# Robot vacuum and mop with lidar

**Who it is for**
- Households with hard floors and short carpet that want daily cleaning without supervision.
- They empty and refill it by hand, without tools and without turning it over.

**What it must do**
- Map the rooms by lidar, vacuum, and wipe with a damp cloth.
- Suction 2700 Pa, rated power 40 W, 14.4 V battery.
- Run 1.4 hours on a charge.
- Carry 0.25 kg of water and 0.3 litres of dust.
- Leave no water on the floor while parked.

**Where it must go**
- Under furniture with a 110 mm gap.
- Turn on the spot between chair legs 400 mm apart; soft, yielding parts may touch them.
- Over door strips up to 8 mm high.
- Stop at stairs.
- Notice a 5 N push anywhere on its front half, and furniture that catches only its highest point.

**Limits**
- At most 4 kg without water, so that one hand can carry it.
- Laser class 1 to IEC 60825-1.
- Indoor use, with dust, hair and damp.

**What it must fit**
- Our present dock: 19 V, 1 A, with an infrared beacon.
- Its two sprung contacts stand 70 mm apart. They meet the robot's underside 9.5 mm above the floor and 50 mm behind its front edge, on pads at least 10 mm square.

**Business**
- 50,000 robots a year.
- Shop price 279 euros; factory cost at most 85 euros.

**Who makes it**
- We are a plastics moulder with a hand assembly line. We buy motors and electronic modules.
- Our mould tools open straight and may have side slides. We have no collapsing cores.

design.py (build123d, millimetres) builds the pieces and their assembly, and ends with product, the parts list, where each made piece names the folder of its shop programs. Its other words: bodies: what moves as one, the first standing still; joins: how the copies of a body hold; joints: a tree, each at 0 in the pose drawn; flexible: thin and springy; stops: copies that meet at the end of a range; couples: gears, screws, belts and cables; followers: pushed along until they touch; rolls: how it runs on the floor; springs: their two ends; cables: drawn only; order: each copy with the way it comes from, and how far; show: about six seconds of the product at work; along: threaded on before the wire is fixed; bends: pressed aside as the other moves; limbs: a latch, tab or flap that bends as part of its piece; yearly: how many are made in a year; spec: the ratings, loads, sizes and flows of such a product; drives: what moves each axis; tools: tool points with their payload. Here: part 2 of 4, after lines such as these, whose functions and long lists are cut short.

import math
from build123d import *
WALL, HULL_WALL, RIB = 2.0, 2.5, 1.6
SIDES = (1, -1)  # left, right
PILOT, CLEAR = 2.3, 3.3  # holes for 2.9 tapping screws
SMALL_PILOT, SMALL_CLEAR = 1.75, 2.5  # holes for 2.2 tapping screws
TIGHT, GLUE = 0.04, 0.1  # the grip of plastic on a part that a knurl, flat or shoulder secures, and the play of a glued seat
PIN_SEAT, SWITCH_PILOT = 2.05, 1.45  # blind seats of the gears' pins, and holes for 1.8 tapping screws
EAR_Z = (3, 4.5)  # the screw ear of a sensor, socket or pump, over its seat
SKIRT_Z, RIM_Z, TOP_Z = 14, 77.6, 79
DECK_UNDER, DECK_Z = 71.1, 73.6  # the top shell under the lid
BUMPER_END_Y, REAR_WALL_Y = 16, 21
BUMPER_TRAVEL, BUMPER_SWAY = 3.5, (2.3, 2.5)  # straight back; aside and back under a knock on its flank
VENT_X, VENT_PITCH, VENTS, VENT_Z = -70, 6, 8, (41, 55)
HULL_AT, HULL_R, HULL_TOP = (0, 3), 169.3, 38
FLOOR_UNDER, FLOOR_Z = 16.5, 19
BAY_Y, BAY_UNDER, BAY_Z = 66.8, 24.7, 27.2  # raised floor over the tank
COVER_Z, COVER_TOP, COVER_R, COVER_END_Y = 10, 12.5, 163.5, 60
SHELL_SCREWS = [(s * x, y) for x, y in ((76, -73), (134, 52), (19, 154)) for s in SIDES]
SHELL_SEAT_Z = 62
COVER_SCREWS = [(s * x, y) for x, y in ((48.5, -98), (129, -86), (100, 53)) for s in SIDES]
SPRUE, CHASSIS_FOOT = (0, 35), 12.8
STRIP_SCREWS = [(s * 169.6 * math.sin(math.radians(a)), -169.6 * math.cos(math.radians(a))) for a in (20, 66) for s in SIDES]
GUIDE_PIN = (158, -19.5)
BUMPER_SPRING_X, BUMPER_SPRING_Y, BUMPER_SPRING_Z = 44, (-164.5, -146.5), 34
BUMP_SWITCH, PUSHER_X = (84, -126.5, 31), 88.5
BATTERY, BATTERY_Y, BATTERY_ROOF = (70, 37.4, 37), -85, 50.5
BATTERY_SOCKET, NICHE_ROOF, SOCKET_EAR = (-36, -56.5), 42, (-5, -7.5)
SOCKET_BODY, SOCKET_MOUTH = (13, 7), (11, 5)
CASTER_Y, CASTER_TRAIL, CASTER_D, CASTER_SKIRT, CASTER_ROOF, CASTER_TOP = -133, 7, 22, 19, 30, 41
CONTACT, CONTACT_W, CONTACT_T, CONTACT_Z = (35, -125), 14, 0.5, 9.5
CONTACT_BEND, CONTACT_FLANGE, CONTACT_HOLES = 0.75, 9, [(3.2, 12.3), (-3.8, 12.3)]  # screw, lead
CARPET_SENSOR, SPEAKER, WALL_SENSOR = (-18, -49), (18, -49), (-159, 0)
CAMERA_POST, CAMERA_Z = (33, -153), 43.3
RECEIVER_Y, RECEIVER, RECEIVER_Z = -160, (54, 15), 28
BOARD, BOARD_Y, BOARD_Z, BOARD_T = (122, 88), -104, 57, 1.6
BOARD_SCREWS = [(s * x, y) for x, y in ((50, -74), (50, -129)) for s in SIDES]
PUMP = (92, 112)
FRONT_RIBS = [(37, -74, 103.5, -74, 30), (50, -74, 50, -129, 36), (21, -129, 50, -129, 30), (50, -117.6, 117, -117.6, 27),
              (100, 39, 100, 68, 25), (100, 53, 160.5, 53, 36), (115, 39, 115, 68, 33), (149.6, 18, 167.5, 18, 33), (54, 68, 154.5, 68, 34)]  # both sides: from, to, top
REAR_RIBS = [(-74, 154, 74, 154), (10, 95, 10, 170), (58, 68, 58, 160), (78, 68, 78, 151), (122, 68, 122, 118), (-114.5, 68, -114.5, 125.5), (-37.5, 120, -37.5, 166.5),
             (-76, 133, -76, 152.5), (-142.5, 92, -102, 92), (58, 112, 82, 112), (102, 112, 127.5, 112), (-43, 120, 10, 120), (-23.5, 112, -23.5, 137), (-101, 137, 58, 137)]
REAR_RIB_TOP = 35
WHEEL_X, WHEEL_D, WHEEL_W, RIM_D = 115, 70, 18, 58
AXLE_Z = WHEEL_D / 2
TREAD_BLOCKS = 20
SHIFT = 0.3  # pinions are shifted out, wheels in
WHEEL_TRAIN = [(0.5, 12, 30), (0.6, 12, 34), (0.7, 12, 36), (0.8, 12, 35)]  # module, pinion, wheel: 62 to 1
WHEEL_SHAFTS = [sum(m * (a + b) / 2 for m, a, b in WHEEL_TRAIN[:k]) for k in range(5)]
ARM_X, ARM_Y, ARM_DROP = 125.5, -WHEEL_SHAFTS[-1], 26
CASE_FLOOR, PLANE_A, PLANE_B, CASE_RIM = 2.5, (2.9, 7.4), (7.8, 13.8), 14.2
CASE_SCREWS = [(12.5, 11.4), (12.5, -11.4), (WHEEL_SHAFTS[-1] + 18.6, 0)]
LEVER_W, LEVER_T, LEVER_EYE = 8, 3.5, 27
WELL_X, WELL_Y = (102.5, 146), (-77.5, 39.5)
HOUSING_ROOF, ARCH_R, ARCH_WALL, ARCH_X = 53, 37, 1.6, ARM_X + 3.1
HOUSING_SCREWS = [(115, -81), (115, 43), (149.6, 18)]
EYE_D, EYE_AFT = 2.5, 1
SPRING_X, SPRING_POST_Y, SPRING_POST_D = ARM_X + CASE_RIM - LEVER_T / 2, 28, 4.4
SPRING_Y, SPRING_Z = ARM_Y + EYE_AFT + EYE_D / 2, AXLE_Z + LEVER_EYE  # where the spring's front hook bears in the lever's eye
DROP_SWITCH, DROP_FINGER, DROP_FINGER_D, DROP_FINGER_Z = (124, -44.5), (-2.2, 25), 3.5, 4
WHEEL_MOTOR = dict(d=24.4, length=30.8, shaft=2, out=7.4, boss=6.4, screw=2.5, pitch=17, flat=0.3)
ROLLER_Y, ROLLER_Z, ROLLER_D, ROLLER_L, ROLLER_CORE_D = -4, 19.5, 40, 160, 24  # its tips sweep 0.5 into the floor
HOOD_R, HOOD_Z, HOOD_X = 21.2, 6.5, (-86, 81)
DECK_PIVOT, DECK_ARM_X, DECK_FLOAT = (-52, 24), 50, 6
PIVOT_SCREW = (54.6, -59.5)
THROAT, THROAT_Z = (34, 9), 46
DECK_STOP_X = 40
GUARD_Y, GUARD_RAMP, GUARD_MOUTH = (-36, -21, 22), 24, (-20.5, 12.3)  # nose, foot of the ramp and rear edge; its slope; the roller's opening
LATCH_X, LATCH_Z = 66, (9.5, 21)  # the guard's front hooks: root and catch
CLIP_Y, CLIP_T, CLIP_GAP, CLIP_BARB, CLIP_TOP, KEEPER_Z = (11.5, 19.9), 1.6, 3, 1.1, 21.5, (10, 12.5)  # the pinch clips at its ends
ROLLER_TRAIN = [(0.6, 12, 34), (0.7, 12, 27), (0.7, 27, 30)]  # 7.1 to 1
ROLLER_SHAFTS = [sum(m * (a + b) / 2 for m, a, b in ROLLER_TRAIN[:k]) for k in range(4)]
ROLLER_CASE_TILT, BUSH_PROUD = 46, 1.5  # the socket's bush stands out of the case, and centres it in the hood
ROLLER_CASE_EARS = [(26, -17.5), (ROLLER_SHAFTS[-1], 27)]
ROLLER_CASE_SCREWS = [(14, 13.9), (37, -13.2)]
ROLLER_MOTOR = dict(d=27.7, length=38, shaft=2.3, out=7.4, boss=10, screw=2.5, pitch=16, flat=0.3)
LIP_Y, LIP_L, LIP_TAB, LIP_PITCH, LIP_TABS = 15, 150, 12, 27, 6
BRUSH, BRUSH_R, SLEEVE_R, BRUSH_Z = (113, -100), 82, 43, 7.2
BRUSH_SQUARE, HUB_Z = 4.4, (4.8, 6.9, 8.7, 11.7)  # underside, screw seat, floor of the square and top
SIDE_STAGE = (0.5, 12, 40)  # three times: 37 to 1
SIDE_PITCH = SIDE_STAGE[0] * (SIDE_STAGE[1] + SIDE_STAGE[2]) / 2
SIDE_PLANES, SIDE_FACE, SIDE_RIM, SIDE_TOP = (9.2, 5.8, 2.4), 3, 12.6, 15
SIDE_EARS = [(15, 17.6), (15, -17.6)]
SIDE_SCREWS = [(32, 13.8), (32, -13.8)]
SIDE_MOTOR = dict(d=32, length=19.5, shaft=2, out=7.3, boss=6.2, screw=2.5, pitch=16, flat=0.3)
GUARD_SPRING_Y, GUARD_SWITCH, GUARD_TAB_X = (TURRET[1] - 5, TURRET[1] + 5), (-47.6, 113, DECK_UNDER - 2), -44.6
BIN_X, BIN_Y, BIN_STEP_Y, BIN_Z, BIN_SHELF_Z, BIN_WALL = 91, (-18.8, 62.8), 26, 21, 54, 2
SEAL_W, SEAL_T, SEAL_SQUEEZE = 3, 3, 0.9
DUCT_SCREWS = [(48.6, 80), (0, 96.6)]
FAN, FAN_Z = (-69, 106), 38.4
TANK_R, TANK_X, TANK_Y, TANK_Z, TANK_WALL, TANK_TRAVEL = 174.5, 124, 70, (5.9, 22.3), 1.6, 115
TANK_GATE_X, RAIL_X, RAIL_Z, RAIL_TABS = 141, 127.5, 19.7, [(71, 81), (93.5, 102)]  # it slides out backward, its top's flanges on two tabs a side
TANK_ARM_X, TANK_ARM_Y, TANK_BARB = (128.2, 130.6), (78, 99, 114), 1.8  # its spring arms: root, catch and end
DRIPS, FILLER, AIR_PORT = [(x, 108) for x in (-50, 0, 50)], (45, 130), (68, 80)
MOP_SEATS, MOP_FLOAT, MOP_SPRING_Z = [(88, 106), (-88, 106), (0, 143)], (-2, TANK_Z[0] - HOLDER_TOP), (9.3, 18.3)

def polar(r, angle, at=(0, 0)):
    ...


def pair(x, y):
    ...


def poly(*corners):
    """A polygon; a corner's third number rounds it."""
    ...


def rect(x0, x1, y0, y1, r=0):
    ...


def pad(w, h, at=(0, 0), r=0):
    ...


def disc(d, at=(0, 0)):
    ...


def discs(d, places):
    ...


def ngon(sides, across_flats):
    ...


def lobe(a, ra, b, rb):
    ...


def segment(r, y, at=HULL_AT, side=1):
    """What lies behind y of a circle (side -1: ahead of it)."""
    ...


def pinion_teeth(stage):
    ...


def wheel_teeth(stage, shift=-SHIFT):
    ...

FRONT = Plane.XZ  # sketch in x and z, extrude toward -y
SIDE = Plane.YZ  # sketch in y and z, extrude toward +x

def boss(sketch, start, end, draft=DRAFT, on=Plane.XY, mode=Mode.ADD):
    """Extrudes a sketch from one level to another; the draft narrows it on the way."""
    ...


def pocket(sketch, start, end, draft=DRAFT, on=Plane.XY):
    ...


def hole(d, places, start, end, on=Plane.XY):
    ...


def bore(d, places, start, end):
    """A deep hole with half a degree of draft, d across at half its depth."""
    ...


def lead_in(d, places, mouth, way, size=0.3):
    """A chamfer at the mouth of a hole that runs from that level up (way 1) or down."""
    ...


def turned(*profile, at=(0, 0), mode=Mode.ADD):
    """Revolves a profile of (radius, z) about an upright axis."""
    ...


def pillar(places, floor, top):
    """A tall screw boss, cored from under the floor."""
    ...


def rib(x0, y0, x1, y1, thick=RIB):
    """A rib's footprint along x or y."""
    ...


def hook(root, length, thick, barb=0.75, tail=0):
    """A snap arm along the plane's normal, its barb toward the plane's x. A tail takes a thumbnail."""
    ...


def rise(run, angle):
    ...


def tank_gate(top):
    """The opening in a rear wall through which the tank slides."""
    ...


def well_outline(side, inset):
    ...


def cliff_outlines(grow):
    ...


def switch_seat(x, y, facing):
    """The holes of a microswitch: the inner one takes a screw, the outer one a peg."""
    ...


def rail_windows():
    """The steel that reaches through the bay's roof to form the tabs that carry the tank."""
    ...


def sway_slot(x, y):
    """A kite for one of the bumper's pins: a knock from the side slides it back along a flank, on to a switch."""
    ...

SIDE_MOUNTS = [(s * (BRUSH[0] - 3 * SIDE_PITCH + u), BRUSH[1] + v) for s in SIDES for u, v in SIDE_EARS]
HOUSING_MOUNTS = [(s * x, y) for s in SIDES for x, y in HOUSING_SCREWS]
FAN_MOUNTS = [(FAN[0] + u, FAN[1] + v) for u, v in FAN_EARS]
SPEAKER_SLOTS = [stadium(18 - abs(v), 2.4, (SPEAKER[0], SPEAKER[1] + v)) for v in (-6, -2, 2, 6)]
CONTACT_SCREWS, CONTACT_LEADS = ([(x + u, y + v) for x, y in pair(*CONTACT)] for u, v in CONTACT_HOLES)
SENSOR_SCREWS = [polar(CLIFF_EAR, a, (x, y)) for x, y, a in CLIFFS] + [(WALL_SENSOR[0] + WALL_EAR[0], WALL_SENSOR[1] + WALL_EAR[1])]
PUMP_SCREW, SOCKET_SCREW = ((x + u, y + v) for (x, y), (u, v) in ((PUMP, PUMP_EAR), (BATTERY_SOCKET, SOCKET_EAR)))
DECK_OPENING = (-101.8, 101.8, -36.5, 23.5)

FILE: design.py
def make_chassis():
    caster = (0, CASTER_Y)
    with BuildPart() as part:
        # tub
        boss(disc(2 * HULL_R, HULL_AT), FLOOR_UNDER, SHELL_SEAT_Z)
        pocket(disc(2 * (HULL_R - HULL_WALL), HULL_AT), SHELL_SEAT_Z, FLOOR_Z)
        pocket([rect(-200, 200, -200, REAR_WALL_Y + 3), rect(VENT_X - 4, VENT_X + VENTS * VENT_PITCH - 2, 140, 200)], SHELL_SEAT_Z, HULL_TOP)
        for x0, y0, x1, y1, top in FRONT_RIBS:
            boss([rib(s * x0, y0, s * x1, y1) for s in SIDES], FLOOR_Z, top)
        boss([rib(*ends) for ends in REAR_RIBS], BAY_UNDER + 1, REAR_RIB_TOP)
        # tank bay, battery bay and caster dome, open below
        boss(segment(HULL_R - 1, BAY_Y), FLOOR_Z, BAY_Z)
        pocket(segment(HULL_R - HULL_WALL, BAY_Y + WALL), FLOOR_UNDER, BAY_UNDER)
        add(tank_gate(BAY_UNDER), mode=Mode.SUBTRACT)
        boss([rib(x, BAY_Y + 1, x, TANK_Y + 0.17) for x in (-90, 90)], BAY_UNDER, TANK_Z[1] + 0.2, 0)  # the tank stops on these
        for s in SIDES:  # its rails, and the catches of its arms
            boss([rect(s * (RAIL_X + 0.45), s * (RAIL_X + 2.5), BAY_Y + 1, RAIL_TABS[1][1])], BAY_UNDER, RAIL_Z)
            boss([rect(s * (TANK_X + 0.5), s * (RAIL_X + 1.2), y0 + 0.06, y1 - 0.06) for y0, y1 in RAIL_TABS], TANK_Z[1] - 0.1, RAIL_Z, 0)
            boss(rect(s * (TANK_ARM_X[1] + 0.45), s * (TANK_ARM_X[1] + 3.9), TANK_ARM_Y[1] + 0.05, TANK_ARM_Y[1] + 3.4), BAY_UNDER, CHASSIS_FOOT)
        add(rail_windows(), mode=Mode.SUBTRACT)
        boss(pad(BATTERY[0] + 6, BATTERY[1] + 6, (0, BATTERY_Y), 4), FLOOR_Z, BATTERY_ROOF + WALL)
        boss(rect(-46, -26, -69, -50, 3), FLOOR_Z, NICHE_ROOF + WALL)  # the pack unplugs in this niche
        pocket(pad(BATTERY[0] + 2, BATTERY[1] + 2, (0, BATTERY_Y), 2), FLOOR_UNDER, BATTERY_ROOF)
        pocket(rect(-44, -28, -67, -52, 1.5), FLOOR_UNDER, NICHE_ROOF)
        pocket(pad(SOCKET_BODY[0] + 0.3, SOCKET_BODY[1] + 0.3, BATTERY_SOCKET), NICHE_ROOF, NICHE_ROOF + WALL, 0)
        boss(disc(5, SOCKET_SCREW), NICHE_ROOF + WALL, NICHE_ROOF + WALL + EAR_Z[0], 0)
        hole(SMALL_PILOT, [SOCKET_SCREW], NICHE_ROOF, NICHE_ROOF + WALL + EAR_Z[0])
        boss(disc(46, caster), FLOOR_Z, CASTER_ROOF + WALL)
        pocket(disc(42, caster), FLOOR_UNDER, CASTER_ROOF)
        boss(disc(8.6, caster), CASTER_ROOF + WALL, CASTER_TOP)
        bore(4.2, [caster], CASTER_ROOF, CASTER_TOP)
        lead_in(4.3, [caster], CASTER_ROOF, 1, 0.5)
        # wheel wells with the lower halves of the arms' bearings
        for s in SIDES:
            boss([well_outline(s, -0.17), rect(s * (WELL_X[1] - 1), s * (WELL_X[1] + 4.2), ARM_Y - 5, ARM_Y + 5)], FLOOR_Z, AXLE_Z)
        for s in SIDES:
            webs = [lobe((s * x, y), 3.3, (s * min(x, WELL_X[1]), min(max(y, WELL_Y[0]), WELL_Y[1])), 3.2) for x, y in HOUSING_SCREWS]
            boss(webs + [disc(5, (s * WELL_X[1], WELL_Y[0] + 1.5))], FLOOR_Z, AXLE_Z)
        for s in SIDES:
            pocket(well_outline(s, WALL), AXLE_Z, FLOOR_UNDER)
            pocket(rect(s * (WELL_X[1] + 0.1), s * (WELL_X[1] + 2.4), ARM_Y - 3, ARM_Y + 3), FLOOR_UNDER, AXLE_Z - 4.6)
            arm_bearings(s)
        bore(PILOT, HOUSING_MOUNTS, AXLE_Z, AXLE_Z - 10)
        pocket(discs(3.4, HOUSING_MOUNTS), FLOOR_UNDER, AXLE_Z - 9)
        # brush deck opening and pivot saddles
        pocket(rect(*DECK_OPENING, 2), FLOOR_UNDER, FLOOR_Z, 0)
        boss([pad(10, 4, at) for at in pair(DECK_STOP_X, DECK_OPENING[3])], FLOOR_UNDER, FLOOR_Z, 0)  # the deck's rear edge rests on these
        boss([pad(4.4, 12, at) for at in pair(PIVOT_SCREW[0], DECK_PIVOT[0] - 1)] + discs(6.2, pair(*PIVOT_SCREW)), FLOOR_Z, DECK_PIVOT[1])
        for s in SIDES:
            hole(5.3, [DECK_PIVOT], s * (PIVOT_SCREW[0] - 3), s * (PIVOT_SCREW[0] + 3), SIDE)
        hole(PILOT, pair(*PIVOT_SCREW), DECK_PIVOT[1], FLOOR_UNDER)
        # pillars and bosses
        boss(disc(6.4, SPRUE), FLOOR_UNDER, CHASSIS_FOOT)  # the sprue's stub
        pillar([p for p in SHELL_SCREWS if p[1] < BAY_Y], FLOOR_Z, SHELL_SEAT_Z)
        pillar([p for p in SHELL_SCREWS if p[1] > BAY_Y], BAY_Z, SHELL_SEAT_Z)
        pillar(BOARD_SCREWS, FLOOR_Z, BOARD_Z)
        pillar(pair(*CAMERA_POST), FLOOR_Z, CAMERA_Z)
        pillar(FAN_MOUNTS, BAY_Z, FAN_Z + 0.1)
        for places, floor, top in ((SIDE_MOUNTS, FLOOR_Z, FLOOR_Z + SIDE_RIM - WALL), (COVER_SCREWS, FLOOR_Z, 25), (DUCT_SCREWS, BAY_Z, BAY_Z + 6)):
            boss(discs(6.4, places), floor, top)
            bore(PILOT, places, top, floor - HULL_WALL)
        boss([pad(1.4, 14, (x, BATTERY_Y + 12)) for x in (-15, 15)], BATTERY_ROOF + WALL, BOARD_Z)
        hole(11.3, pair(*BRUSH), FLOOR_UNDER, FLOOR_Z)
        # bumper: guide slots, spring seats, switch stands and reliefs
        pocket([sway_slot(*at) for at in pair(*GUIDE_PIN)], FLOOR_UNDER, FLOOR_Z, 0)
        for s in SIDES:
            x, y = s * BUMPER_SPRING_X, BUMPER_SPRING_Y[1]
            boss(poly((x - 6, y - 7), (x - 4.2, y - 7), (x - 3.2, y - 0.17), (x + 3.2, y - 0.17), (x + 4.2, y - 7), (x + 6, y - 7), (x + 4.8, y + 2), (x - 4.8, y + 2)), FLOOR_Z, HULL_TOP)
            boss(pad(1.6, 7, (x, y - 3.3)), FLOOR_Z, BUMPER_SPRING_Z - 3.05)
            x, y = s * BUMP_SWITCH[0], BUMP_SWITCH[1]
            screw_at, peg = switch_seat(x, y, -1)
            boss([pad(9.6, 2.4, (x, y + 1.5)), pad(1.6, 6, (peg[0], y)), disc(4.4, screw_at)], FLOOR_Z, BUMP_SWITCH[2])
            boss(disc(1.85, peg), BUMP_SWITCH[2], BUMP_SWITCH[2] + 3, 0)
            hole(SWITCH_PILOT, [screw_at], BUMP_SWITCH[2], BUMP_SWITCH[2] - 5)
            pocket([rect(s * (BUMPER_SPRING_X - 6.5), s * (BUMPER_SPRING_X + 6.5), -170, -155), rect(s * (PUSHER_X - 4.5), s * (PUSHER_X + 4.5), -150, -132)], HULL_TOP, 29.5)
        pocket([lobe((x, y + BUMPER_TRAVEL / 2), 6.6, (x, y - 7), 5.8) for x, y in STRIP_SCREWS], HULL_TOP, FLOOR_UNDER)
        # sensors, contacts and speaker
        pocket([rect(-30, 30, -170, -160.5), rect(-175, -163, WALL_SENSOR[1] - 8, WALL_SENSOR[1] + 8)], HULL_TOP, 23)
        for s in SIDES:
            boss(rect(s * (RECEIVER[0] / 2 - 1.8), s * (RECEIVER[0] / 2 + 1.6), RECEIVER_Y - 1.8, RECEIVER_Y + 3.4), FLOOR_Z, RECEIVER_Z + 6)
        pocket(rect(-RECEIVER[0] / 2 - 0.2, RECEIVER[0] / 2 + 0.2, RECEIVER_Y - 0.2, RECEIVER_Y + BOARD_T + 0.2), RECEIVER_Z + 6, RECEIVER_Z)  # the camera keeps the board in
        pocket(cliff_outlines(0.15), FLOOR_UNDER, FLOOR_Z, 0)
        hole(12 + GLUE, [CARPET_SENSOR], FLOOR_UNDER, FLOOR_Z)
        boss(disc(23, SPEAKER), FLOOR_Z, FLOOR_Z + 3, 0)
        hole(20 + GLUE, [SPEAKER], FLOOR_Z, FLOOR_Z + 3)
        hole(17, [SPEAKER], FLOOR_UNDER, FLOOR_Z)
        boss([pad(11.4, 19.4, WALL_SENSOR, 1.5), *discs(5.2, SENSOR_SCREWS)], FLOOR_Z, FLOOR_Z + EAR_Z[0], 0)
        pocket(pad(8.3, 16.3, WALL_SENSOR), FLOOR_Z, FLOOR_Z + EAR_Z[0], 0)
        hole(SMALL_PILOT, SENSOR_SCREWS, FLOOR_UNDER, FLOOR_Z + EAR_Z[0])
        boss(discs(5, CONTACT_SCREWS), FLOOR_Z, FLOOR_Z + 4.5)
        hole(SMALL_PILOT, CONTACT_SCREWS, FLOOR_UNDER, FLOOR_Z + 4.5)
        hole(3.5, CONTACT_LEADS, FLOOR_UNDER, FLOOR_Z)
        # pump seat, and the tank's air port
        boss([pad(21.4, 31.4, PUMP, 1.5), disc(5.6, PUMP_SCREW)], BAY_Z, BAY_Z + EAR_Z[0], 0)
        pocket(pad(18.3, 28.3, PUMP), BAY_Z, BAY_Z + EAR_Z[0], 0)
        hole(SMALL_PILOT, [PUMP_SCREW], BAY_UNDER, BAY_Z + EAR_Z[0])
        hole(8, [AIR_PORT], BAY_UNDER, BAY_Z)
        hole(12, [AIR_PORT], BAY_UNDER, BAY_UNDER + 1)
    return part.part


def arm_bearings(side):
    """The seats of a wheel arm's sleeve and pivot pin, half in the chassis and half in the housing."""
    hole(27.7, [(ARM_Y, AXLE_Z)], side * (WELL_X[0] - 1), side * (WELL_X[0] + 3), SIDE)
    hole(4.2, [(ARM_Y, AXLE_Z)], side * (WELL_X[1] - 3), side * (WELL_X[1] + 2.3), SIDE)


def make_bottom_cover():
    x0, x1, y0, y1 = DECK_OPENING
    top = COVER_TOP
    with BuildPart() as part:
        turned((0, COVER_Z), (COVER_R, COVER_Z), (COVER_R + 2, SKIRT_Z - 0.25), (COVER_R - 0.6, SKIRT_Z - 0.25), (COVER_R - 1.4, top), (0, top))
        pocket(rect(-200, 200, COVER_END_Y, 200), COVER_Z, SKIRT_Z)
        across = [rib(-140, COVER_END_Y - 2, 140, COVER_END_Y - 2), rib(-98, y0 - 3.5, 98, y0 - 3.5), rib(-98, y1 + 2.5, 98, y1 + 2.5), rib(-98, 43, 98, 43)]
        along = [rib(x, y1 + 2.5, x, COVER_END_Y - 2) for x in (-75, -25, 25, 75)] + [rib(x, y0 - 3.5, x, -118) for x in (-80, -62, 62, 80)]
        boss(across + along + [rib(s * 46, y, s * 98, y) for s in SIDES for y in (-64, -86, -110)], top, FLOOR_UNDER)
        pocket([rect(s * (WELL_X[0] - 1), s * (WELL_X[1] - WALL), WELL_Y[0] + 14, WELL_Y[1] - WALL, 3) for s in SIDES] + [rect(x0 - 1, x1 + 1, y0 - 2, y1 + 1)], COVER_Z, top, 0)
        boss(discs(10.4, COVER_SCREWS), top, FLOOR_UNDER)
        pocket(discs(6.4, COVER_SCREWS), COVER_Z, FLOOR_UNDER - WALL)
        hole(CLEAR, COVER_SCREWS, COVER_Z, FLOOR_UNDER)
        hole(42, [(0, CASTER_Y)], COVER_Z, top)
        hole(15.5, pair(*BRUSH), COVER_Z, top)
        hole(13, [CARPET_SENSOR], COVER_Z, top)
        pocket(SPEAKER_SLOTS, COVER_Z, top, 0)
        pocket(cliff_outlines(0.4) + [pad(CONTACT_W + 0.8, CONTACT_W + 0.8, at, 0.5) for at in pair(*CONTACT)], COVER_Z, top, 0)
    return part.part


CONTACT_BORES = (SMALL_CLEAR, 1.6)


def make_charging_contact():
    half, t, r, high = CONTACT_W / 2, CONTACT_T, CONTACT_BEND, FLOOR_UNDER - CONTACT_Z
    end = half + CONTACT_FLANGE
    with BuildPart() as part:  # a pad between two legs that stand on the chassis; one of them has the flange
        boss(poly((-half, high), (-half, 0, r + t), (half, 0, r + t), (half, high - t, r), (end, high - t), (end, high), (half - t, high, r + t), (half - t, t, r), (t - half, t, r), (t - half, high)),
             -half, half, 0, SIDE)
        for d, at in zip(CONTACT_BORES, CONTACT_HOLES):
            hole(d, [at], 0, high)
    return part.part


def make_battery_pad():
    with BuildPart() as part:
        boss(pad(60, 28, r=3), 0, 1.5, 0)
    return part.part


def make_cleaning_tool():
    with BuildPart() as part:
        boss(poly((-5, -34, 4), (5, -34, 4), (5, 12), (9, 18), (9, 24), (-9, 24), (-9, 18), (-5, 12)), 0, 2.4, 0)
        boss([pad(1.4, 9, (x, 28), 0.5) for x in (-7.5, -4.5, -1.5, 1.5, 4.5, 7.5)], 0, 1.4, 0)
        hole(3.3, [(0, -22), (0, 0)], 0, 2.4)
    return part.part


# ======== Caster ========
def caster_keyhole():
    """The bearing of the wheel's pin, which pulls out of it through a throat."""
    y, z = CASTER_TRAIL, CASTER_D / 2
    return (disc(3.2, (y, z)) + poly((y - 1.25, z), (y - 1.25, z - 1.7), (y - 2.1, z - 3.6), (y + 2.1, z - 3.6), (y + 1.25, z - 1.7), (y + 1.25, z))).face()


def make_caster_fork():
    with BuildPart() as part:
        boss(disc(40), CASTER_SKIRT, 28)
        pocket(disc(36.4), CASTER_SKIRT, 26)
        boss([rect(s * 7.3, s * 10.3, CASTER_TRAIL - 3.8, CASTER_TRAIL + 3.8) for s in SIDES], 26, 7.5)
        boss(disc(9), 26, 24, 0)
        boss(disc(8), 28, CASTER_ROOF, 0)
        hole(4 - 2 * TIGHT, [(0, 0)], 24, CASTER_ROOF)
        lead_in(4 - 2 * TIGHT, [(0, 0)], 24, 1)
        pocket(caster_keyhole(), -10.6, 10.6, 0, SIDE)
    return part.part


def make_caster_wheel():
    r = CASTER_D / 2
    with BuildPart() as part:
        turned((1.5 - TIGHT, -7), (3.3, -7), (3.4, -1), (7.4, -1), (7.6, -6.5), (r - 1.6, -6.5), (r, -1.5, 8), (r, 1.5, 8), (r - 1.6, 6.5), (7.6, 6.5), (7.4, 1), (3.4, 1), (3.3, 7), (1.8, 7), (1.5 - TIGHT, 6.7))
    return part.part


STEM_D, STEM_HEAD, STEM_SHANK, STEM_GROOVE, STEM_GROOVE_D = 3.96, (6.8, 1.4), 19.6, (17.1, 17.7), 3.2


def make_caster_stem():
    r, head, root = STEM_D / 2, STEM_HEAD[0] / 2, STEM_GROOVE_D / 2
    with BuildPart() as part:  # its grip ring sinks into the groove when the caster is pulled out
        turned((0, -STEM_HEAD[1]), (head, -STEM_HEAD[1], 0.3), (head, 0), (r, 0), (r, STEM_GROOVE[0]), (root, STEM_GROOVE[0]), (root, STEM_GROOVE[1]), (r, STEM_GROOVE[1]),
               (r, STEM_SHANK - 0.3), (r - 0.3, STEM_SHANK), (0, STEM_SHANK))
    return part.part


# ======== Gears ========
def shaft_flat(motor):
    return rect(motor["shaft"] / 2 - motor["flat"], 3, -2, 2)


def pinion(stage, motor):
    with BuildPart() as part:
        boss(pinion_teeth(stage), 0, PLANE_A[1] - PLANE_A[0], 0)
        pocket(disc(motor["shaft"] - TIGHT) - shaft_flat(motor), 0, 5, 0)
        lead_in(motor["shaft"] - TIGHT, [(0, 0)], 0, 1)
    return part.part


def dish(stage, face, hub):
    """Cores a wheel from its outer face, down to a web."""
    root = stage[0] * (stage[2] / 2 - 1.55)
    if face > 3 and root - 1.4 > hub + 1:
        pocket(disc(2 * root - 2.8) - disc(2 * hub), 0, face - 1.8, 1)


def cluster(first, second, face, length):
    """The wheel of one stage and the pinion of the next, on one bore."""
    with BuildPart() as part:
        boss(wheel_teeth(first), 0, face, 0)
        boss(pinion_teeth(second), face, length, 0)
        dish(first, face, 2.6)
        hole(2.15, [(0, 0)], 0, length)
    return part.part


CLUSTER_L = PLANE_B[1] - PLANE_A[0]


def make_motor_pinion():
    return pinion(WHEEL_TRAIN[0], WHEEL_MOTOR)


def make_roller_pinion():
    return pinion(ROLLER_TRAIN[0], ROLLER_MOTOR)


def make_first_gear():
    return cluster(WHEEL_TRAIN[0], WHEEL_TRAIN[1], PLANE_A[1] - PLANE_A[0], CLUSTER_L)


def make_second_gear():
    return cluster(WHEEL_TRAIN[1], WHEEL_TRAIN[2], PLANE_B[1] - PLANE_B[0], CLUSTER_L)


def make_third_gear():
    return cluster(WHEEL_TRAIN[2], WHEEL_TRAIN[3], PLANE_A[1] - PLANE_A[0], CLUSTER_L)


def make_axle_gear():
    face = PLANE_B[1] - PLANE_B[0]
    with BuildPart() as part:
        boss(wheel_teeth(WHEEL_TRAIN[3]), 0, face, 0)
        dish(WHEEL_TRAIN[3], face, 5.2)
        hole(AXLE_D - 2 * TIGHT, [(0, 0)], AXLE_WEB, face)  # it is pressed home against the axle's shoulder
        hole(AXLE_TIP_D + 0.2, [(0, 0)], 0, AXLE_WEB)
        lead_in(AXLE_D - 2 * TIGHT, [(0, 0)], face, -1)
    return part.part


ROLLER_PLANE = (9.3, PLANE_B[1])


def make_idler_gear():
    face = ROLLER_PLANE[1] - ROLLER_PLANE[0]
    with BuildPart() as part:
        boss(wheel_teeth(ROLLER_TRAIN[1]), 0, face, 0)
        dish(ROLLER_TRAIN[1], face, 2.6)
        hole(2.15, [(0, 0)], 0, face)
    return part.part


def make_socket_gear():
    with BuildPart() as part:
        boss(wheel_teeth(ROLLER_TRAIN[2], SHIFT), ROLLER_PLANE[0], ROLLER_PLANE[1] - 0.6, 0)
        turned((0, -1.5), (5.6, -1.5), (5.88, -1.2), (5.98, ROLLER_PLANE[0]), (0, ROLLER_PLANE[0]))
        turned((0, 13), (3.2, 13), (3.2, ROLLER_PLANE[1]), (1.95, ROLLER_PLANE[1]), (1.95, CASE_RIM + WALL), (0, CASE_RIM + WALL))
        pocket(ngon(4, 6.35), -1.5, 11.6)
    return part.part


def make_side_gear():
    return cluster(SIDE_STAGE, SIDE_STAGE, SIDE_FACE, SIDE_PLANES[0] - SIDE_PLANES[1] + SIDE_FACE)


def make_brush_gear():
    low, shoulder, tip = SIDE_PLANES[2], HUB_Z[3] - FLOOR_Z, HUB_Z[2] - FLOOR_Z
    with BuildPart() as part:
        boss(wheel_teeth(SIDE_STAGE), low, low + SIDE_FACE, 0)
        boss(disc(6.55), low, shoulder, 0.5)
        boss(ngon(4, BRUSH_SQUARE), shoulder, tip, 0)
        hole(2.15, [(0, 0)], low + SIDE_FACE, SIDE_PIN_Z - 0.2)
        hole(SMALL_PILOT, [(0, 0)], tip, -2)
    return part.part


# ======== Drive wheels: origin on the motor's face, x toward the axle, z outboard ========
AXLE, AXLE_D, AXLE_HEX, AXLE_TIP_D = (WHEEL_SHAFTS[-1], 0), 5.96, 5, 3.96
WHEEL_Z = (WHEEL_X - WHEEL_W / 2 - ARM_X, WHEEL_X + WHEEL_W / 2 - ARM_X)
HUB_SEAT = WHEEL_Z[0] + 2.6
AXLE_THREAD, AXLE_TAP_DRILL, AXLE_DRILL_TIP = (3, 5), 2.5, 7  # M3 and its depth
AXLE_WEB = 1.2
AXLE_SPAN = (HUB_SEAT + WALL, -7.5, PLANE_B[1] - AXLE_WEB, 18)
GEAR_PINS = [(x, 0) for x in WHEEL_SHAFTS[1:4]]
PIN_FOOT, PIN_L = 1, 16  # the pins are shut in between case and cover


def arm_outline(inset=0):
    return lobe((0, 0), 14.8 - inset, AXLE, 17.4 - inset)


def arm_room(inset=0):
    return lobe((0, 0), 11.7 - inset, AXLE, 15.6 - inset)


def cover_lip(room, length, screws):
    """A lip that enters the case's rim before the pins reach their seats."""
    boss(room(0.1) - room(1.3) - [rect(length, 90, -20, 20), *(pad(6, 9, at) for at in screws)], CASE_RIM, CASE_RIM - 4.5, 1)


def motor_holes(motor, top):
    hole(motor["boss"] + 0.2, [(0, 0)], 0, top)
    hole(motor["screw"] + 0.3, [(0, s * motor["pitch"] / 2) for s in SIDES], 0, top)


def gear_case(hand):
    sleeve = WELL_X[0] + 2.4 - ARM_X
    with BuildPart() as part:
        boss(arm_outline(), CASE_RIM, 0)
        boss(disc(5.2, CASE_SCREWS[2]), CASE_RIM, CASE_RIM - 7)
        boss(poly((-LEVER_W / 2, hand * 13), (LEVER_W / 2, hand * 13), (LEVER_W / 2, hand * (LEVER_EYE + 4), 3.5), (-LEVER_W / 2, hand * (LEVER_EYE + 4), 3.5)), CASE_RIM, CASE_RIM - LEVER_T)
        pocket(disc(EYE_D, (EYE_AFT, hand * LEVER_EYE)), CASE_RIM, CASE_RIM - LEVER_T, 1)
        boss(disc(DROP_FINGER_D, (DROP_FINGER[0], hand * DROP_FINGER[1])), CASE_RIM - LEVER_T, DROP_FINGER_Z)  # it meets the drop switch in the last quarter of the travel
        pocket(arm_room(), CASE_RIM, CASE_FLOOR)
        boss(discs(4.8, CASE_SCREWS[:2]), CASE_FLOOR, CASE_RIM)
        bore(SMALL_PILOT, CASE_SCREWS, CASE_RIM, CASE_RIM - 7)
        # the motor's sleeve is the arm's inner trunnion
        boss(disc(29), 0, sleeve)
        boss(disc(27.5), sleeve, sleeve - 3, 1.2)
        pocket(disc(WHEEL_MOTOR["d"] + 0.7), sleeve - 3, 0)
        motor_holes(WHEEL_MOTOR, CASE_FLOOR)
        boss(discs(4.4, GEAR_PINS), CASE_FLOOR, PLANE_A[0] - 0.1, 0)
        hole(PIN_SEAT, GEAR_PINS, PIN_FOOT, PLANE_A[0])
        lead_in(PIN_SEAT, GEAR_PINS, PLANE_A[0] - 0.1, -1)
        boss(disc(13, AXLE), 0, -7)
        boss(disc(10, AXLE), CASE_FLOOR, PLANE_B[0] - 0.15)
        bore(9 - TIGHT, [AXLE], -7, -1)
        lead_in(9, [AXLE], -7, 1)
        pocket(disc(6.8, AXLE), PLANE_B[0], -1)
    return part.part


def make_left_gear_case():
    return gear_case(1)


def make_right_gear_case():
    return gear_case(-1)


def make_gear_cover():
    top = CASE_RIM + WALL
    with BuildPart() as part:
        boss([arm_outline(), disc(5.2, CASE_SCREWS[2])], CASE_RIM, top, 0)
        boss([disc(8.4), disc(11, AXLE), *discs(4.6, GEAR_PINS)], top, top + 2, 0)
        cover_lip(arm_room, 46, CASE_SCREWS[:2])
        boss(disc(7.8), CASE_RIM, 9)  # it keeps the pinion on its shaft
        boss(discs(4.4, GEAR_PINS), CASE_RIM, PLANE_B[1] + 0.1, 0)
        bore(4.1, [(0, 0)], top + 2, 10.4)
        bore(7 - 1.5 * TIGHT, [AXLE], CASE_RIM, top + 1)
        hole(5, [AXLE], top, top + 2)
        hole(PIN_SEAT, GEAR_PINS, PLANE_B[1], PIN_FOOT + PIN_L + 0.1)
        lead_in(PIN_SEAT, GEAR_PINS, PLANE_B[1] + 0.1, 1)
        lead_in(4.1, [(0, 0)], top + 2, -1)
        lead_in(7, [AXLE], CASE_RIM, 1)
        hole(SMALL_CLEAR, CASE_SCREWS, CASE_RIM, top)
    return part.part


def make_axle():
    end, shoulder, step, tip = AXLE_SPAN
    with BuildPart() as part:
        turned((0, shoulder), (AXLE_D / 2, shoulder), (AXLE_D / 2, step), (AXLE_TIP_D / 2, step), (AXLE_TIP_D / 2, tip - 0.3), (AXLE_TIP_D / 2 - 0.3, tip), (0, tip))
        boss(ngon(6, AXLE_HEX), shoulder, end, 0)
        major, minor, floor = AXLE_THREAD[0] / 2, AXLE_TAP_DRILL / 2, end + AXLE_DRILL_TIP
        turned((0, end), (major, end), (major, end + AXLE_THREAD[1]), (minor, end + AXLE_THREAD[1]), (minor, floor - 0.6 * minor), (0, floor), mode=Mode.SUBTRACT)
    return part.part


def rim_blank():
    with BuildPart() as rim:
        boss(disc(RIM_D), WHEEL_Z[1], WHEEL_Z[0])
    return rim.part


def make_wheel_hub():
    face, lip = WHEEL_Z
    with BuildPart() as part:
        add(rim_blank())
        pocket(disc(RIM_D - 4), lip, face + WALL)
        boss([Rot(0, 0, a) * pad(RIM_D - 3, 1.4) for a in (0, 60, 120)], face + WALL, -9)
        boss(disc(10.4), face + WALL, AXLE_SPAN[1])
        pocket(ngon(6, AXLE_HEX + 0.15), AXLE_SPAN[1], AXLE_SPAN[0], 0.5)
        hole(6.4, [(0, 0)], face, HUB_SEAT)
        hole(CLEAR, [(0, 0)], HUB_SEAT, AXLE_SPAN[0])
    return part.part


def make_tyre():
    middle, pitch = sum(WHEEL_Z) / 2, 360 / TREAD_BLOCKS
    with BuildPart() as part:
        for end in WHEEL_Z:
            boss(disc(WHEEL_D), middle, end, 2)
        for k, end in enumerate(WHEEL_Z):  # two staggered rows of grooves
            pocket([Rot(0, 0, (n + k / 2 + 0.25) * pitch) * pad(4, 3.6, (WHEEL_D / 2 + 0.1, 0)) for n in range(TREAD_BLOCKS)], end, middle + (0.6 if k else -0.6), 2)
        add(rim_blank(), mode=Mode.SUBTRACT)
    return part.part


def housing_shape(side, inset):
    """The wheel housing's outside, or its inside: a box, and an arch that is closed over the tyre."""
    roof = HOUSING_ROOF + WALL - inset
    with BuildPart() as hump:
        boss(rect(side * (WELL_X[0] + inset), side * (ARCH_X - inset), -50, 50), AXLE_Z, TOP_Z)
        boss(segment(ARCH_R + (0 if inset else ARCH_WALL), roof - 1, (0, AXLE_Z)), -150, 150, 0, SIDE, Mode.INTERSECT)
    with BuildPart() as shape:
        boss(well_outline(side, inset), AXLE_Z, roof)
        add(hump.part)
    return shape.part


def wheel_housing(side):
    roof, drop = HOUSING_ROOF + WALL, math.radians(ARM_DROP)
    stop = ARM_Y + LEVER_W / 2 / math.cos(drop) + (roof - AXLE_Z) * math.tan(drop)
    ears = [(side * x, y) for x, y in HOUSING_SCREWS]
    with BuildPart() as part:
        add(housing_shape(side, 0))
        boss(rect(side * (WELL_X[1] - 1), side * (WELL_X[1] + 4), ARM_Y - 4.8, ARM_Y + 4.8), AXLE_Z, AXLE_Z + 4.5)
        boss(discs(9, ears), AXLE_Z, AXLE_Z + 2.4, 0)
        add(housing_shape(side, WALL), mode=Mode.SUBTRACT)
        hole(CLEAR, ears, AXLE_Z, AXLE_Z + 3)
        arm_bearings(side)
        pocket(rect(side * (SPRING_X - 2.3), side * (SPRING_X + 2.3), ARM_Y - 5, stop), HOUSING_ROOF, roof, 0)  # its end stops the dropped arm
        pocket(rect(side * (ARM_X + DROP_FINGER_Z - 0.5), side * SPRING_X, ARM_Y - 5, ARM_Y + 0.3), HOUSING_ROOF, roof, 0)  # the arm's finger passes here as the housing goes on
        boss(pad(1.2, 50, (side * (ARCH_X + 3.6), -3)), roof, roof + 5)  # a fence keeps leads off the spring
        boss(pad(5, 3, (side * (ARM_X + CASE_RIM - 0.8), 0)), HOUSING_ROOF, AXLE_Z + 17.42, 0)  # the arm rides against this pad
        boss(disc(SPRING_POST_D, (side * SPRING_X, SPRING_POST_Y)), roof, DECK_UNDER - 0.5)  # the top shell keeps the spring's hook on it
        boss(pad(2, 26, (side * SPRING_X, SPRING_POST_Y - 4)), roof, roof + 3.2)
        screw_at, peg = switch_seat(side * DROP_SWITCH[0], DROP_SWITCH[1], -1)
        boss(disc(1.85, peg), roof, roof + 3, 0)
        boss(disc(4.4, screw_at), HOUSING_ROOF, roof - 4.4, 0)
        hole(SWITCH_PILOT, [screw_at], roof, roof - 4.4)
    return part.part


def make_left_wheel_housing():
    return wheel_housing(1)


def make_right_wheel_housing():
    return wheel_housing(-1)


def coil(spring):
    # a spring is drawn as its envelope
    with BuildPart() as part:
        boss(disc(spring["outer"]) - disc(spring["outer"] - 2 * spring["wire"]), 0, spring["fitted_length"], 0)
    return part.part


# Close-wound, with its lengths inside the hooks; it lets the arm lie on its upper stop under the robot's weight
WHEEL_SPRING = dict(wire=0.9, outer=7, active_coils=58, initial_tension=4, free_length=63.5, fitted_length=round(SPRING_POST_Y + SPRING_POST_D / 2 - SPRING_Y, 2), ends="hooks")
BUMPER_SPRING = dict(wire=0.4, outer=6, active_coils=9, free_length=24, fitted_length=BUMPER_SPRING_Y[1] - BUMPER_SPRING_Y[0], ends="closed")
GUARD_SPRING = dict(wire=0.3, outer=3, active_coils=12, free_length=12.5, fitted_length=GUARD_SPRING_Y[1] - GUARD_SPRING_Y[0], ends="closed")
MOP_SPRING = dict(wire=0.4, outer=6.6, active_coils=7, free_length=17, fitted_length=round(MOP_SPRING_Z[1] - MOP_SPRING_Z[0], 1), ends="closed")  # 1.2 N each


def make_wheel_spring():
    return coil(WHEEL_SPRING)


def make_bumper_spring():
    return coil(BUMPER_SPRING)


def make_guard_spring():
    return coil(GUARD_SPRING)


def make_mop_spring():
    return coil(MOP_SPRING)


# ======== Side drives ========
SIDE_OUT = (3 * SIDE_PITCH, 0)
SIDE_PINS, SIDE_PIN_Z = [(SIDE_PITCH, 0), (2 * SIDE_PITCH, 0)], 0.9

def make_side_tray():
    with BuildPart() as part:
        boss(lobe((0, 0), 13.2, SIDE_OUT, 13.2), SIDE_RIM, 0)
        boss([lobe(at, 3.6, (at[0], at[1] * 0.7), 4.4) for at in SIDE_EARS], SIDE_RIM, SIDE_RIM - WALL, 0)
        boss(discs(5, SIDE_SCREWS), SIDE_RIM, SIDE_RIM - 8)
        pocket(lobe((0, 0), 11.3, SIDE_OUT, 11.3), SIDE_RIM, WALL)
        boss(disc(3), WALL, 6.6)  # it keeps the pinion on its shaft
        boss(disc(4.6, SIDE_PINS[0]), WALL, SIDE_PLANES[1] - 0.1)
        boss([disc(4.6, SIDE_PINS[1]), disc(9.6, SIDE_OUT)], WALL, SIDE_PLANES[2] - 0.1, 0)
        boss(disc(11, SIDE_OUT), 0, -6)
        pocket(disc(6.75, SIDE_OUT), 3, -6, 0.5)
        hole(PIN_SEAT, SIDE_PINS, SIDE_PIN_Z, SIDE_PLANES[1])
        for at, plane in zip(SIDE_PINS, SIDE_PLANES[1:]):
            lead_in(PIN_SEAT, [at], plane - 0.1, -1)
        lead_in(6.75, [SIDE_OUT], SIDE_PLANES[2] - 0.1, -1)
        hole(CLEAR, SIDE_EARS, 9, SIDE_RIM)
        bore(SMALL_PILOT, SIDE_SCREWS, SIDE_RIM, SIDE_RIM - 8)
    return part.part


def make_side_lid():
    with BuildPart() as part:
        boss([lobe((0, 0), 13.2, SIDE_OUT, 13.2)] + discs(5, SIDE_SCREWS), SIDE_RIM, SIDE_TOP, 0)
        for at, plane in zip(SIDE_PINS + [SIDE_OUT], SIDE_PLANES):
            boss(disc(4.4, at), SIDE_RIM, plane + SIDE_FACE + 0.1)
        motor_holes(SIDE_MOTOR, SIDE_TOP)
        boss(discs(4.6, [SIDE_PINS[1], SIDE_OUT]), SIDE_TOP, SIDE_TOP + 1, 0)  # these and the motor shut the pins in
        hole(PIN_SEAT, SIDE_PINS + [SIDE_OUT], 0, SIDE_TOP)
        for at, plane in zip(SIDE_PINS + [SIDE_OUT], SIDE_PLANES):
            lead_in(PIN_SEAT, [at], plane + SIDE_FACE + 0.1, 1)
        hole(SMALL_CLEAR, SIDE_SCREWS, SIDE_RIM, SIDE_TOP)
    return part.part


# ======== Brush deck and roller ========
ROLLER_AT = (ROLLER_Y, ROLLER_Z)
ROLLER_OUT = (ROLLER_SHAFTS[-1], 0)
ROLLER_PINS = [(x, 0) for x in ROLLER_SHAFTS[1:3]]
ROLLER_CASE = Plane((HOOD_X[1] + WALL, *polar(-ROLLER_SHAFTS[-1], -ROLLER_CASE_TILT, ROLLER_AT)), x_dir=(0, *polar(1, -ROLLER_CASE_TILT)), z_dir=(1, 0, 0))
HOOD_EARS = [tuple(ROLLER_CASE.from_local_coords(at))[1:] for at in ROLLER_CASE_EARS]
LATCH_REACH = HOOD_R + 3.3
GUARD_LATCHES = [Plane((x, ROLLER_Y - LATCH_REACH, LATCH_Z[0]), x_dir=(0, 1, 0), z_dir=(0, 0, 1)) for x in (LATCH_X, -LATCH_X)]
GUARD_HOOK_L = LATCH_Z[1] - LATCH_Z[0] + 0.05
HOOD_ENDS = [(1, HOOD_X[1] + WALL), (-1, HOOD_X[0] - WALL)]
CLIP_OUT = 0.4 + 2 * CLIP_T + CLIP_GAP  # from the hood's end to the clip's outer face
GUARD_END = HOOD_X[0] - WALL - CLIP_OUT - CLIP_BARB
LIP_TAB_X = [(k - (LIP_TABS - 1) / 2) * LIP_PITCH for k in range(LIP_TABS)]
BLOCK_X = (-82.2, -92)
BELLOWS_Z, BELLOWS_SQUEEZE = THROAT_Z - 2.4, 1.5


def hood_shape(wall):
    with BuildPart() as shape:
        boss(rect(HOOD_X[0] - wall, HOOD_X[1] + wall * 0.95, -50, 50), HOOD_Z, 60)
        boss(lobe((ROLLER_Y, ROLLER_Z - 40), HOOD_R + wall + 0.7, ROLLER_AT, HOOD_R + wall), -100, 100, 0, SIDE, Mode.INTERSECT)
    return shape.part


def under_arms():
    """What lies under the deck's two arms."""
    y, z = DECK_PIVOT
    with BuildPart() as under:
        for s in SIDES:
            boss(poly((-27.8, HOOD_Z - 1), (-27.8, HOOD_Z), (-35, FLOOR_Z + 0.8), (y + 7, FLOOR_Z + 0.8), (y + 3.5, z - 2.6), (y - 8, z - 2.6), (y - 8, HOOD_Z - 1)), s * (DECK_ARM_X - 9), s * (DECK_ARM_X + 9), 0, SIDE)
    return under.part


def under_ramp(lift, half=110):
    """What lies under the guard's ramp, raised by so much."""
    foot, z = GUARD_Y[1] + 5, HOOD_Z - WALL + lift - rise(5, GUARD_RAMP)
    return boss(poly((foot, z), (foot - 24, z + rise(24, GUARD_RAMP)), (foot - 24, 0), (foot, 0)), -half, half, 0, SIDE, Mode.PRIVATE)


def keeper_outlines():
    return [rect(end - s, end + s * (CLIP_OUT + 3.4), CLIP_Y[0] - 1.9, GUARD_Y[2]) for s, end in HOOD_ENDS]


def make_brush_hood():
    y, z = DECK_PIVOT
    end, lift = HOOD_X[1] + WALL, math.radians(DECK_FLOAT)
    stop_z = z + (BIN_SHELF_Z - 0.2 - WALL - z - (ROLLER_Y + 3 - y) * math.sin(lift)) / math.cos(lift)
    with BuildPart() as arms:
        boss([rect(s * (DECK_ARM_X - 2.2), s * (DECK_ARM_X + 2.2), y - 3.4, -24) for s in SIDES], HOOD_Z, z + 3.5)
        add(under_arms(), mode=Mode.SUBTRACT)
        for s in SIDES:
            boss(disc(5, DECK_PIVOT), s * DECK_ARM_X, s * (PIVOT_SCREW[0] + 2.2), 0, SIDE)
    with BuildPart() as part:
        add([hood_shape(WALL), arms.part])
        boss(pad(2 * THROAT[0], 2 * THROAT[1], r=6), 34, THROAT_Z)
        boss(pad(2 * THROAT[0] + 1.8, 2 * THROAT[1] + 1.8, r=6.9), 34, BELLOWS_Z)  # the bellows stands on this shoulder
        boss([rect(x - 3.5, x + 3.5, ROLLER_Y - LATCH_REACH + 0.05, ROLLER_Y) for x in (LATCH_X, -LATCH_X)], HOOD_Z, LATCH_Z[1])  # ledges for the guard's hooks
        boss(keeper_outlines(), *KEEPER_Z, 0)  # keepers for its clips
        pocket([rect(at, at + s * (CLIP_OUT + 0.3), CLIP_Y[0] - 0.3, CLIP_Y[1] + 0.3) for s, at in HOOD_ENDS], *KEEPER_Z, 0)
        for x in (DECK_STOP_X, -DECK_STOP_X):  # the deck hangs on these lugs, behind the bellows
            boss(rect(x - 3, x + 3, 16, 23.3), FLOOR_Z, FLOOR_Z + 2.2, 0)
            boss(rect(x - 3, x + 3, 16, 20), FLOOR_Z, HOOD_Z)
        boss([rect(end - 4.2, end - 0.15, u - 3.6, u + 3.6 + 3 * (u < 0)) for u, _ in HOOD_EARS[:1]], HOOD_Z, HOOD_EARS[0][1] + 3.5)
        boss([rect(end - 4.6, end - 0.15, u - 5, u + 3.6) for u, _ in HOOD_EARS[1:]], HOOD_Z, HOOD_EARS[1][1] + 3.5)
        boss(discs(5, HOOD_EARS), end - 1, end, 0, SIDE)
        boss([pad(1.6, 6, at) for at in pair(62, ROLLER_Y)], 42, stop_z)  # these meet the bin well when the deck has risen
        add([hood_shape(0), under_ramp(WALL + 0.2)], mode=Mode.SUBTRACT)
        pocket(pad(2 * THROAT[0] - 3.2, 2 * THROAT[1] - 3.2, r=4.4), 30, THROAT_Z)
        pocket(pad(8, 14.6, (HOOD_X[0], ROLLER_Y)), HOOD_Z, ROLLER_Z + 7.1)
        pocket(pad(8, 15.4, (HOOD_X[1], ROLLER_Y)), HOOD_Z, ROLLER_Z + 7.55)
        hole(SMALL_PILOT, HOOD_EARS, end, end - 4.8, SIDE)
    return part.part


def clip_blank(side, end):
    """The block that a pinch clip is shaped from."""
    return boss(rect(end + side * 0.3, end + side * (CLIP_OUT + CLIP_BARB + 0.1), *CLIP_Y), HOOD_Z - WALL, CLIP_TOP, mode=Mode.PRIVATE)


def pinch_clip(side, end):
    """An upturned U on the guard's end: a finger presses its free leg in, and the square barb leaves the keeper."""
    foot, catch, out, inner = HOOD_Z - WALL, KEEPER_Z[1] + 0.05, CLIP_OUT, 0.4 + CLIP_T
    outline = [(0, foot), (inner, foot), (inner + 0.15, CLIP_TOP - CLIP_T, 1.2), (out - CLIP_T - 0.15, CLIP_TOP - CLIP_T, 1.2), (out - CLIP_T, foot), (out - 0.1, foot), (out, catch),
               (out + CLIP_BARB, catch), (out + CLIP_BARB, catch + 0.6), (out, catch + 3.4), (out - 0.1, CLIP_TOP, 2.6), (0, CLIP_TOP)]
    with BuildPart() as clip:
        boss(poly(*((end + side * u, *v) for u, *v in outline)), -CLIP_Y[0], -CLIP_Y[1], 0, FRONT)
        add(clip_blank(side, end), mode=Mode.INTERSECT)
    return clip.part


def make_roller_guard():
    (nose, foot, back), under = GUARD_Y, HOOD_Z - WALL
    clips = [pinch_clip(*end) for end in HOOD_ENDS]
    with BuildPart() as ramp:  # it carries the deck over door strips, and reaches out before the gear case
        boss(rect(GUARD_END, HOOD_X[1] + 18.5, nose, foot + 0.5), under, 16, 0)
        add(under_ramp(WALL + 0.2), mode=Mode.INTERSECT)
    with BuildPart() as part:
        boss([rect(HOOD_X[0] - WALL, HOOD_X[1] + 1.6, foot, back), rect(GUARD_END, HOOD_X[0], foot, ROLLER_Y + 8)], HOOD_Z, under, 0)
        boss([rect(end - s, end + s, CLIP_Y[0] + 0.1, CLIP_Y[1] - 0.1) for s, end in HOOD_ENDS], HOOD_Z, under, 0)
        boss(rect(HOOD_X[0], HOOD_X[1], back - 2, back - 0.4), HOOD_Z, HOOD_Z + 1.9, 2)  # a rib behind the hood's wall
        add([ramp.part, *clips])
        boss(pad(1.8, 10, (BLOCK_X[1] - 1.1, ROLLER_Y)), HOOD_Z, 13)  # it keeps the roller in its socket
        boss([pad(1.6, 3.6, (x, ROLLER_Y - HOOD_R + 2.6)) for x in (HOOD_X[0] + 0.95, HOOD_X[1] - 0.95)], HOOD_Z, HOOD_Z + 4.4)  # they locate it between the hood's ends
        for root in GUARD_LATCHES:
            hook(root, GUARD_HOOK_L, 1.4)
        add(under_ramp(0), mode=Mode.SUBTRACT)
        pocket(rect(-ROLLER_L / 2 - 1.5, ROLLER_L / 2 - 0.9, *GUARD_MOUTH, 1), HOOD_Z + 0.1, under, 0)
        pocket([pad(LIP_TAB + 0.4, 1.4, (x, LIP_Y)) for x in LIP_TAB_X], HOOD_Z, under, 0)
    return part.part


LIP_HALF = [(0.4, -6.2), (0.65, -3.4), (1.4, -WALL - 0.7), (1.4, -WALL)]  # a blade, and a shoulder against the guard
TAB_HALF = [(0.7, -WALL), (0.7, 0), (1.3, 0), (1.3, 0.3), (0.4, 1.6)]
BLADE_HALF = [(0.7, ROLLER_CORE_D / 2), (1.05, 12.9), (0.8, 12.9), (1.05, 13.8), (0.8, 13.8), (0.8, 14.2), (0.4, ROLLER_D / 2)]  # two barbs grip the groove
LIP_SECTION, TAB_SECTION, BLADE_SECTION = (half + [(-u, v) for u, v in half[::-1]] for half in (LIP_HALF, TAB_HALF, BLADE_HALF))
BLADE_L = ROLLER_L - 6


def make_floor_lip():
    with BuildPart() as part:
        boss(poly(*LIP_SECTION), -LIP_L / 2, LIP_L / 2, 0, SIDE)
        for x in LIP_TAB_X:  # barbed tabs pull through the guard's slots
            boss(poly(*TAB_SECTION), x - LIP_TAB / 2, x + LIP_TAB / 2, 0, SIDE)
    return part.part


def make_roller_blade():
    with BuildPart() as part:
        boss(poly(*BLADE_SECTION), -BLADE_L / 2, BLADE_L / 2, 0, SIDE)
    return part.part


def make_roller_core():
    half, r = ROLLER_L / 2, ROLLER_CORE_D / 2
    with BuildPart() as part:
        boss(disc(2 * r), -half, half - 1.5, 0, SIDE)
        for s in SIDES:  # grooves for the blades
            boss(pad(BLADE_L + 2.4, 4.4, (0, 0)), s * (r - 1), s * (r + 2.2))
            pocket(pad(BLADE_L, 1.6), s * (r + 2.2), s * r, 0)
        boss(disc(10), half - 1.5, half + 1.3, 0, SIDE)
        boss(ngon(4, 6), half + 1.3, half + 6, 1, SIDE)
        pocket(disc(20.4), -half, half - 3.6, 0.5, SIDE)
        pocket(disc(3.6), half - 3.6, half + 4.5, 1, SIDE)
    return part.part


def make_roller_plug():
    with BuildPart() as part:
        turned((1.54, 0), (11.8, 0), (11.8, 1), (10.15, 1), (10.12, 4), (9.9, 7), (8.6, 7), (8.5, 1.6), (3.3, 1.6), (3.2, 9.8), (0, 9.8), (0, 8.45), (1.54, 8.45))
    return part.part


def make_bearing_block():
    """z runs outward from the roller; y is up."""
    depth, below = BLOCK_X[0] - BLOCK_X[1], ROLLER_Z - HOOD_Z
    with BuildPart() as part:
        boss(rect(-7, 7, -below, 7, 1.5), depth, 0, 0.5)
        pocket(rect(-5.4, 5.4, 1.6 - below, 5.4, 1), depth, 4.5)
        pocket(rect(-5.4, 5.4, 1.6 - below, -5.4, 1), 4.5, 1.6, 0)
        hole(7 - 2 * TIGHT, [(0, 0)], 0, 3.3)
        lead_in(7 - 2 * TIGHT, [(0, 0)], 0, 1)
        hole(5.6, [(0, 0)], 3, 5)
    return part.part


def make_hair_seal():
    with BuildPart() as part:
        boss(disc(13) - disc(3), 0, 1, 0)
    return part.part


def make_brush_seal():
    with BuildPart() as part:  # it lies on the brush's hub, under the side tray's snout
        boss(disc(13) - disc(6.45), 0, 1.1, 0)
    return part.part


def roller_case_outline(inset=0):
    return lobe((0, 0), 13.9 - inset, ROLLER_OUT, 14.3 - inset)


def make_roller_case():
    with BuildPart() as part:
        boss(roller_case_outline(), 0, CASE_RIM)
        boss([lobe(at, 3.1, (at[0], math.copysign(11, at[1])), 5) for at in ROLLER_CASE_EARS], 0, WALL, 0)
        pocket(roller_case_outline(1.9), CASE_RIM, CASE_FLOOR)
        boss(discs(4.9, ROLLER_CASE_SCREWS), 0, CASE_RIM)
        boss(disc(4.4, ROLLER_PINS[0]), CASE_FLOOR, PLANE_A[0] - 0.1, 0)
        boss([disc(5, ROLLER_PINS[1]), disc(19, ROLLER_OUT)], CASE_FLOOR, ROLLER_PLANE[0] - 0.15)
        motor_holes(ROLLER_MOTOR, CASE_FLOOR)
        hole(PIN_SEAT, ROLLER_PINS, PIN_FOOT, CASE_RIM)
        for at, plane in zip(ROLLER_PINS, (PLANE_A[0] - 0.1, ROLLER_PLANE[0] - 0.15)):
            lead_in(PIN_SEAT, [at], plane, -1)
        bore(15 - TIGHT, [ROLLER_OUT], 0, 6 - BUSH_PROUD)
        lead_in(15, [ROLLER_OUT], 0, 1)
        bore(12.6, [ROLLER_OUT], 6 - BUSH_PROUD, 10)
        bore(SMALL_PILOT, ROLLER_CASE_SCREWS, CASE_RIM, CASE_RIM - 7)
        hole(SMALL_CLEAR, ROLLER_CASE_EARS, 0, WALL)
    return part.part


def make_roller_case_cover():
    with BuildPart() as part:
        boss([roller_case_outline(0.15)] + discs(4.8, ROLLER_CASE_SCREWS), CASE_RIM, CASE_RIM + WALL, 0)
        cover_lip(lambda inset: roller_case_outline(1.9 + inset), 33, ROLLER_CASE_SCREWS[:1])
        boss(discs(4.4, ROLLER_PINS) + [disc(7, ROLLER_OUT)], CASE_RIM, PLANE_B[1] + 0.1, 0)
        boss(discs(4.6, ROLLER_PINS), CASE_RIM + WALL, CASE_RIM + WALL + 2, 0)
        boss(disc(4), CASE_RIM, 8.6)  # it keeps the pinion on its shaft
        hole(PIN_SEAT, ROLLER_PINS, 13, PIN_FOOT + PIN_L + 0.1)
        hole(4.15, [ROLLER_OUT], 13, 17)
        lead_in(PIN_SEAT, ROLLER_PINS, PLANE_B[1] + 0.1, 1)
        lead_in(4.15, [ROLLER_OUT], PLANE_B[1] + 0.1, 1)
        hole(SMALL_CLEAR, ROLLER_CASE_SCREWS, 13, 17)
    return part.part


def make_pivot_cap():
    reach = DECK_PIVOT[0] - PIVOT_SCREW[1]
    with BuildPart() as part:
        boss(disc(6.2), 0, 2.6, 0)
        boss(rect(-2.15, 2.15, 2.9, reach + 5), 0, 4.2)
        hole(5.3, [(reach, 0)], -3, 3, SIDE)
        hole(CLEAR, [(0, 0)], 0, 5)
    return part.part


def make_bellows():
    """A grip round the throat, a fold, and a flared lip that the bin's floor presses down; it is drawn at its free height."""
    def ring(grow, z):
        return Pos(0, 0, z) * pad(2 * (THROAT[0] + grow), 2 * (THROAT[1] + grow), r=6 + grow)
    steps = [(-0.42, BELLOWS_Z), (-0.4, THROAT_Z), (2.4, THROAT_Z + 1.8), (2.6, THROAT_Z + 3.8), (5.2, BIN_SHELF_Z + BELLOWS_SQUEEZE - 0.8), (5.22, BIN_SHELF_Z + BELLOWS_SQUEEZE)]
    with BuildPart() as part:
        loft([ring(grow + 1, z) for grow, z in steps], ruled=True)
        loft([ring(grow, z) for grow, z in steps], ruled=True, mode=Mode.SUBTRACT)
    return part.part


# ======== Bin and duct ========
BIN_MID_Y, SEAL_SEAT = sum(BIN_Y) / 2, BIN_WALL + SEAL_W - SEAL_SQUEEZE
DOOR_LATCHES = [Plane((s * (BIN_X + 1.2), BIN_MID_Y - 12, DECK_Z), x_dir=(-s, 0, 0), z_dir=(0, 0, -1)) for s in SIDES]
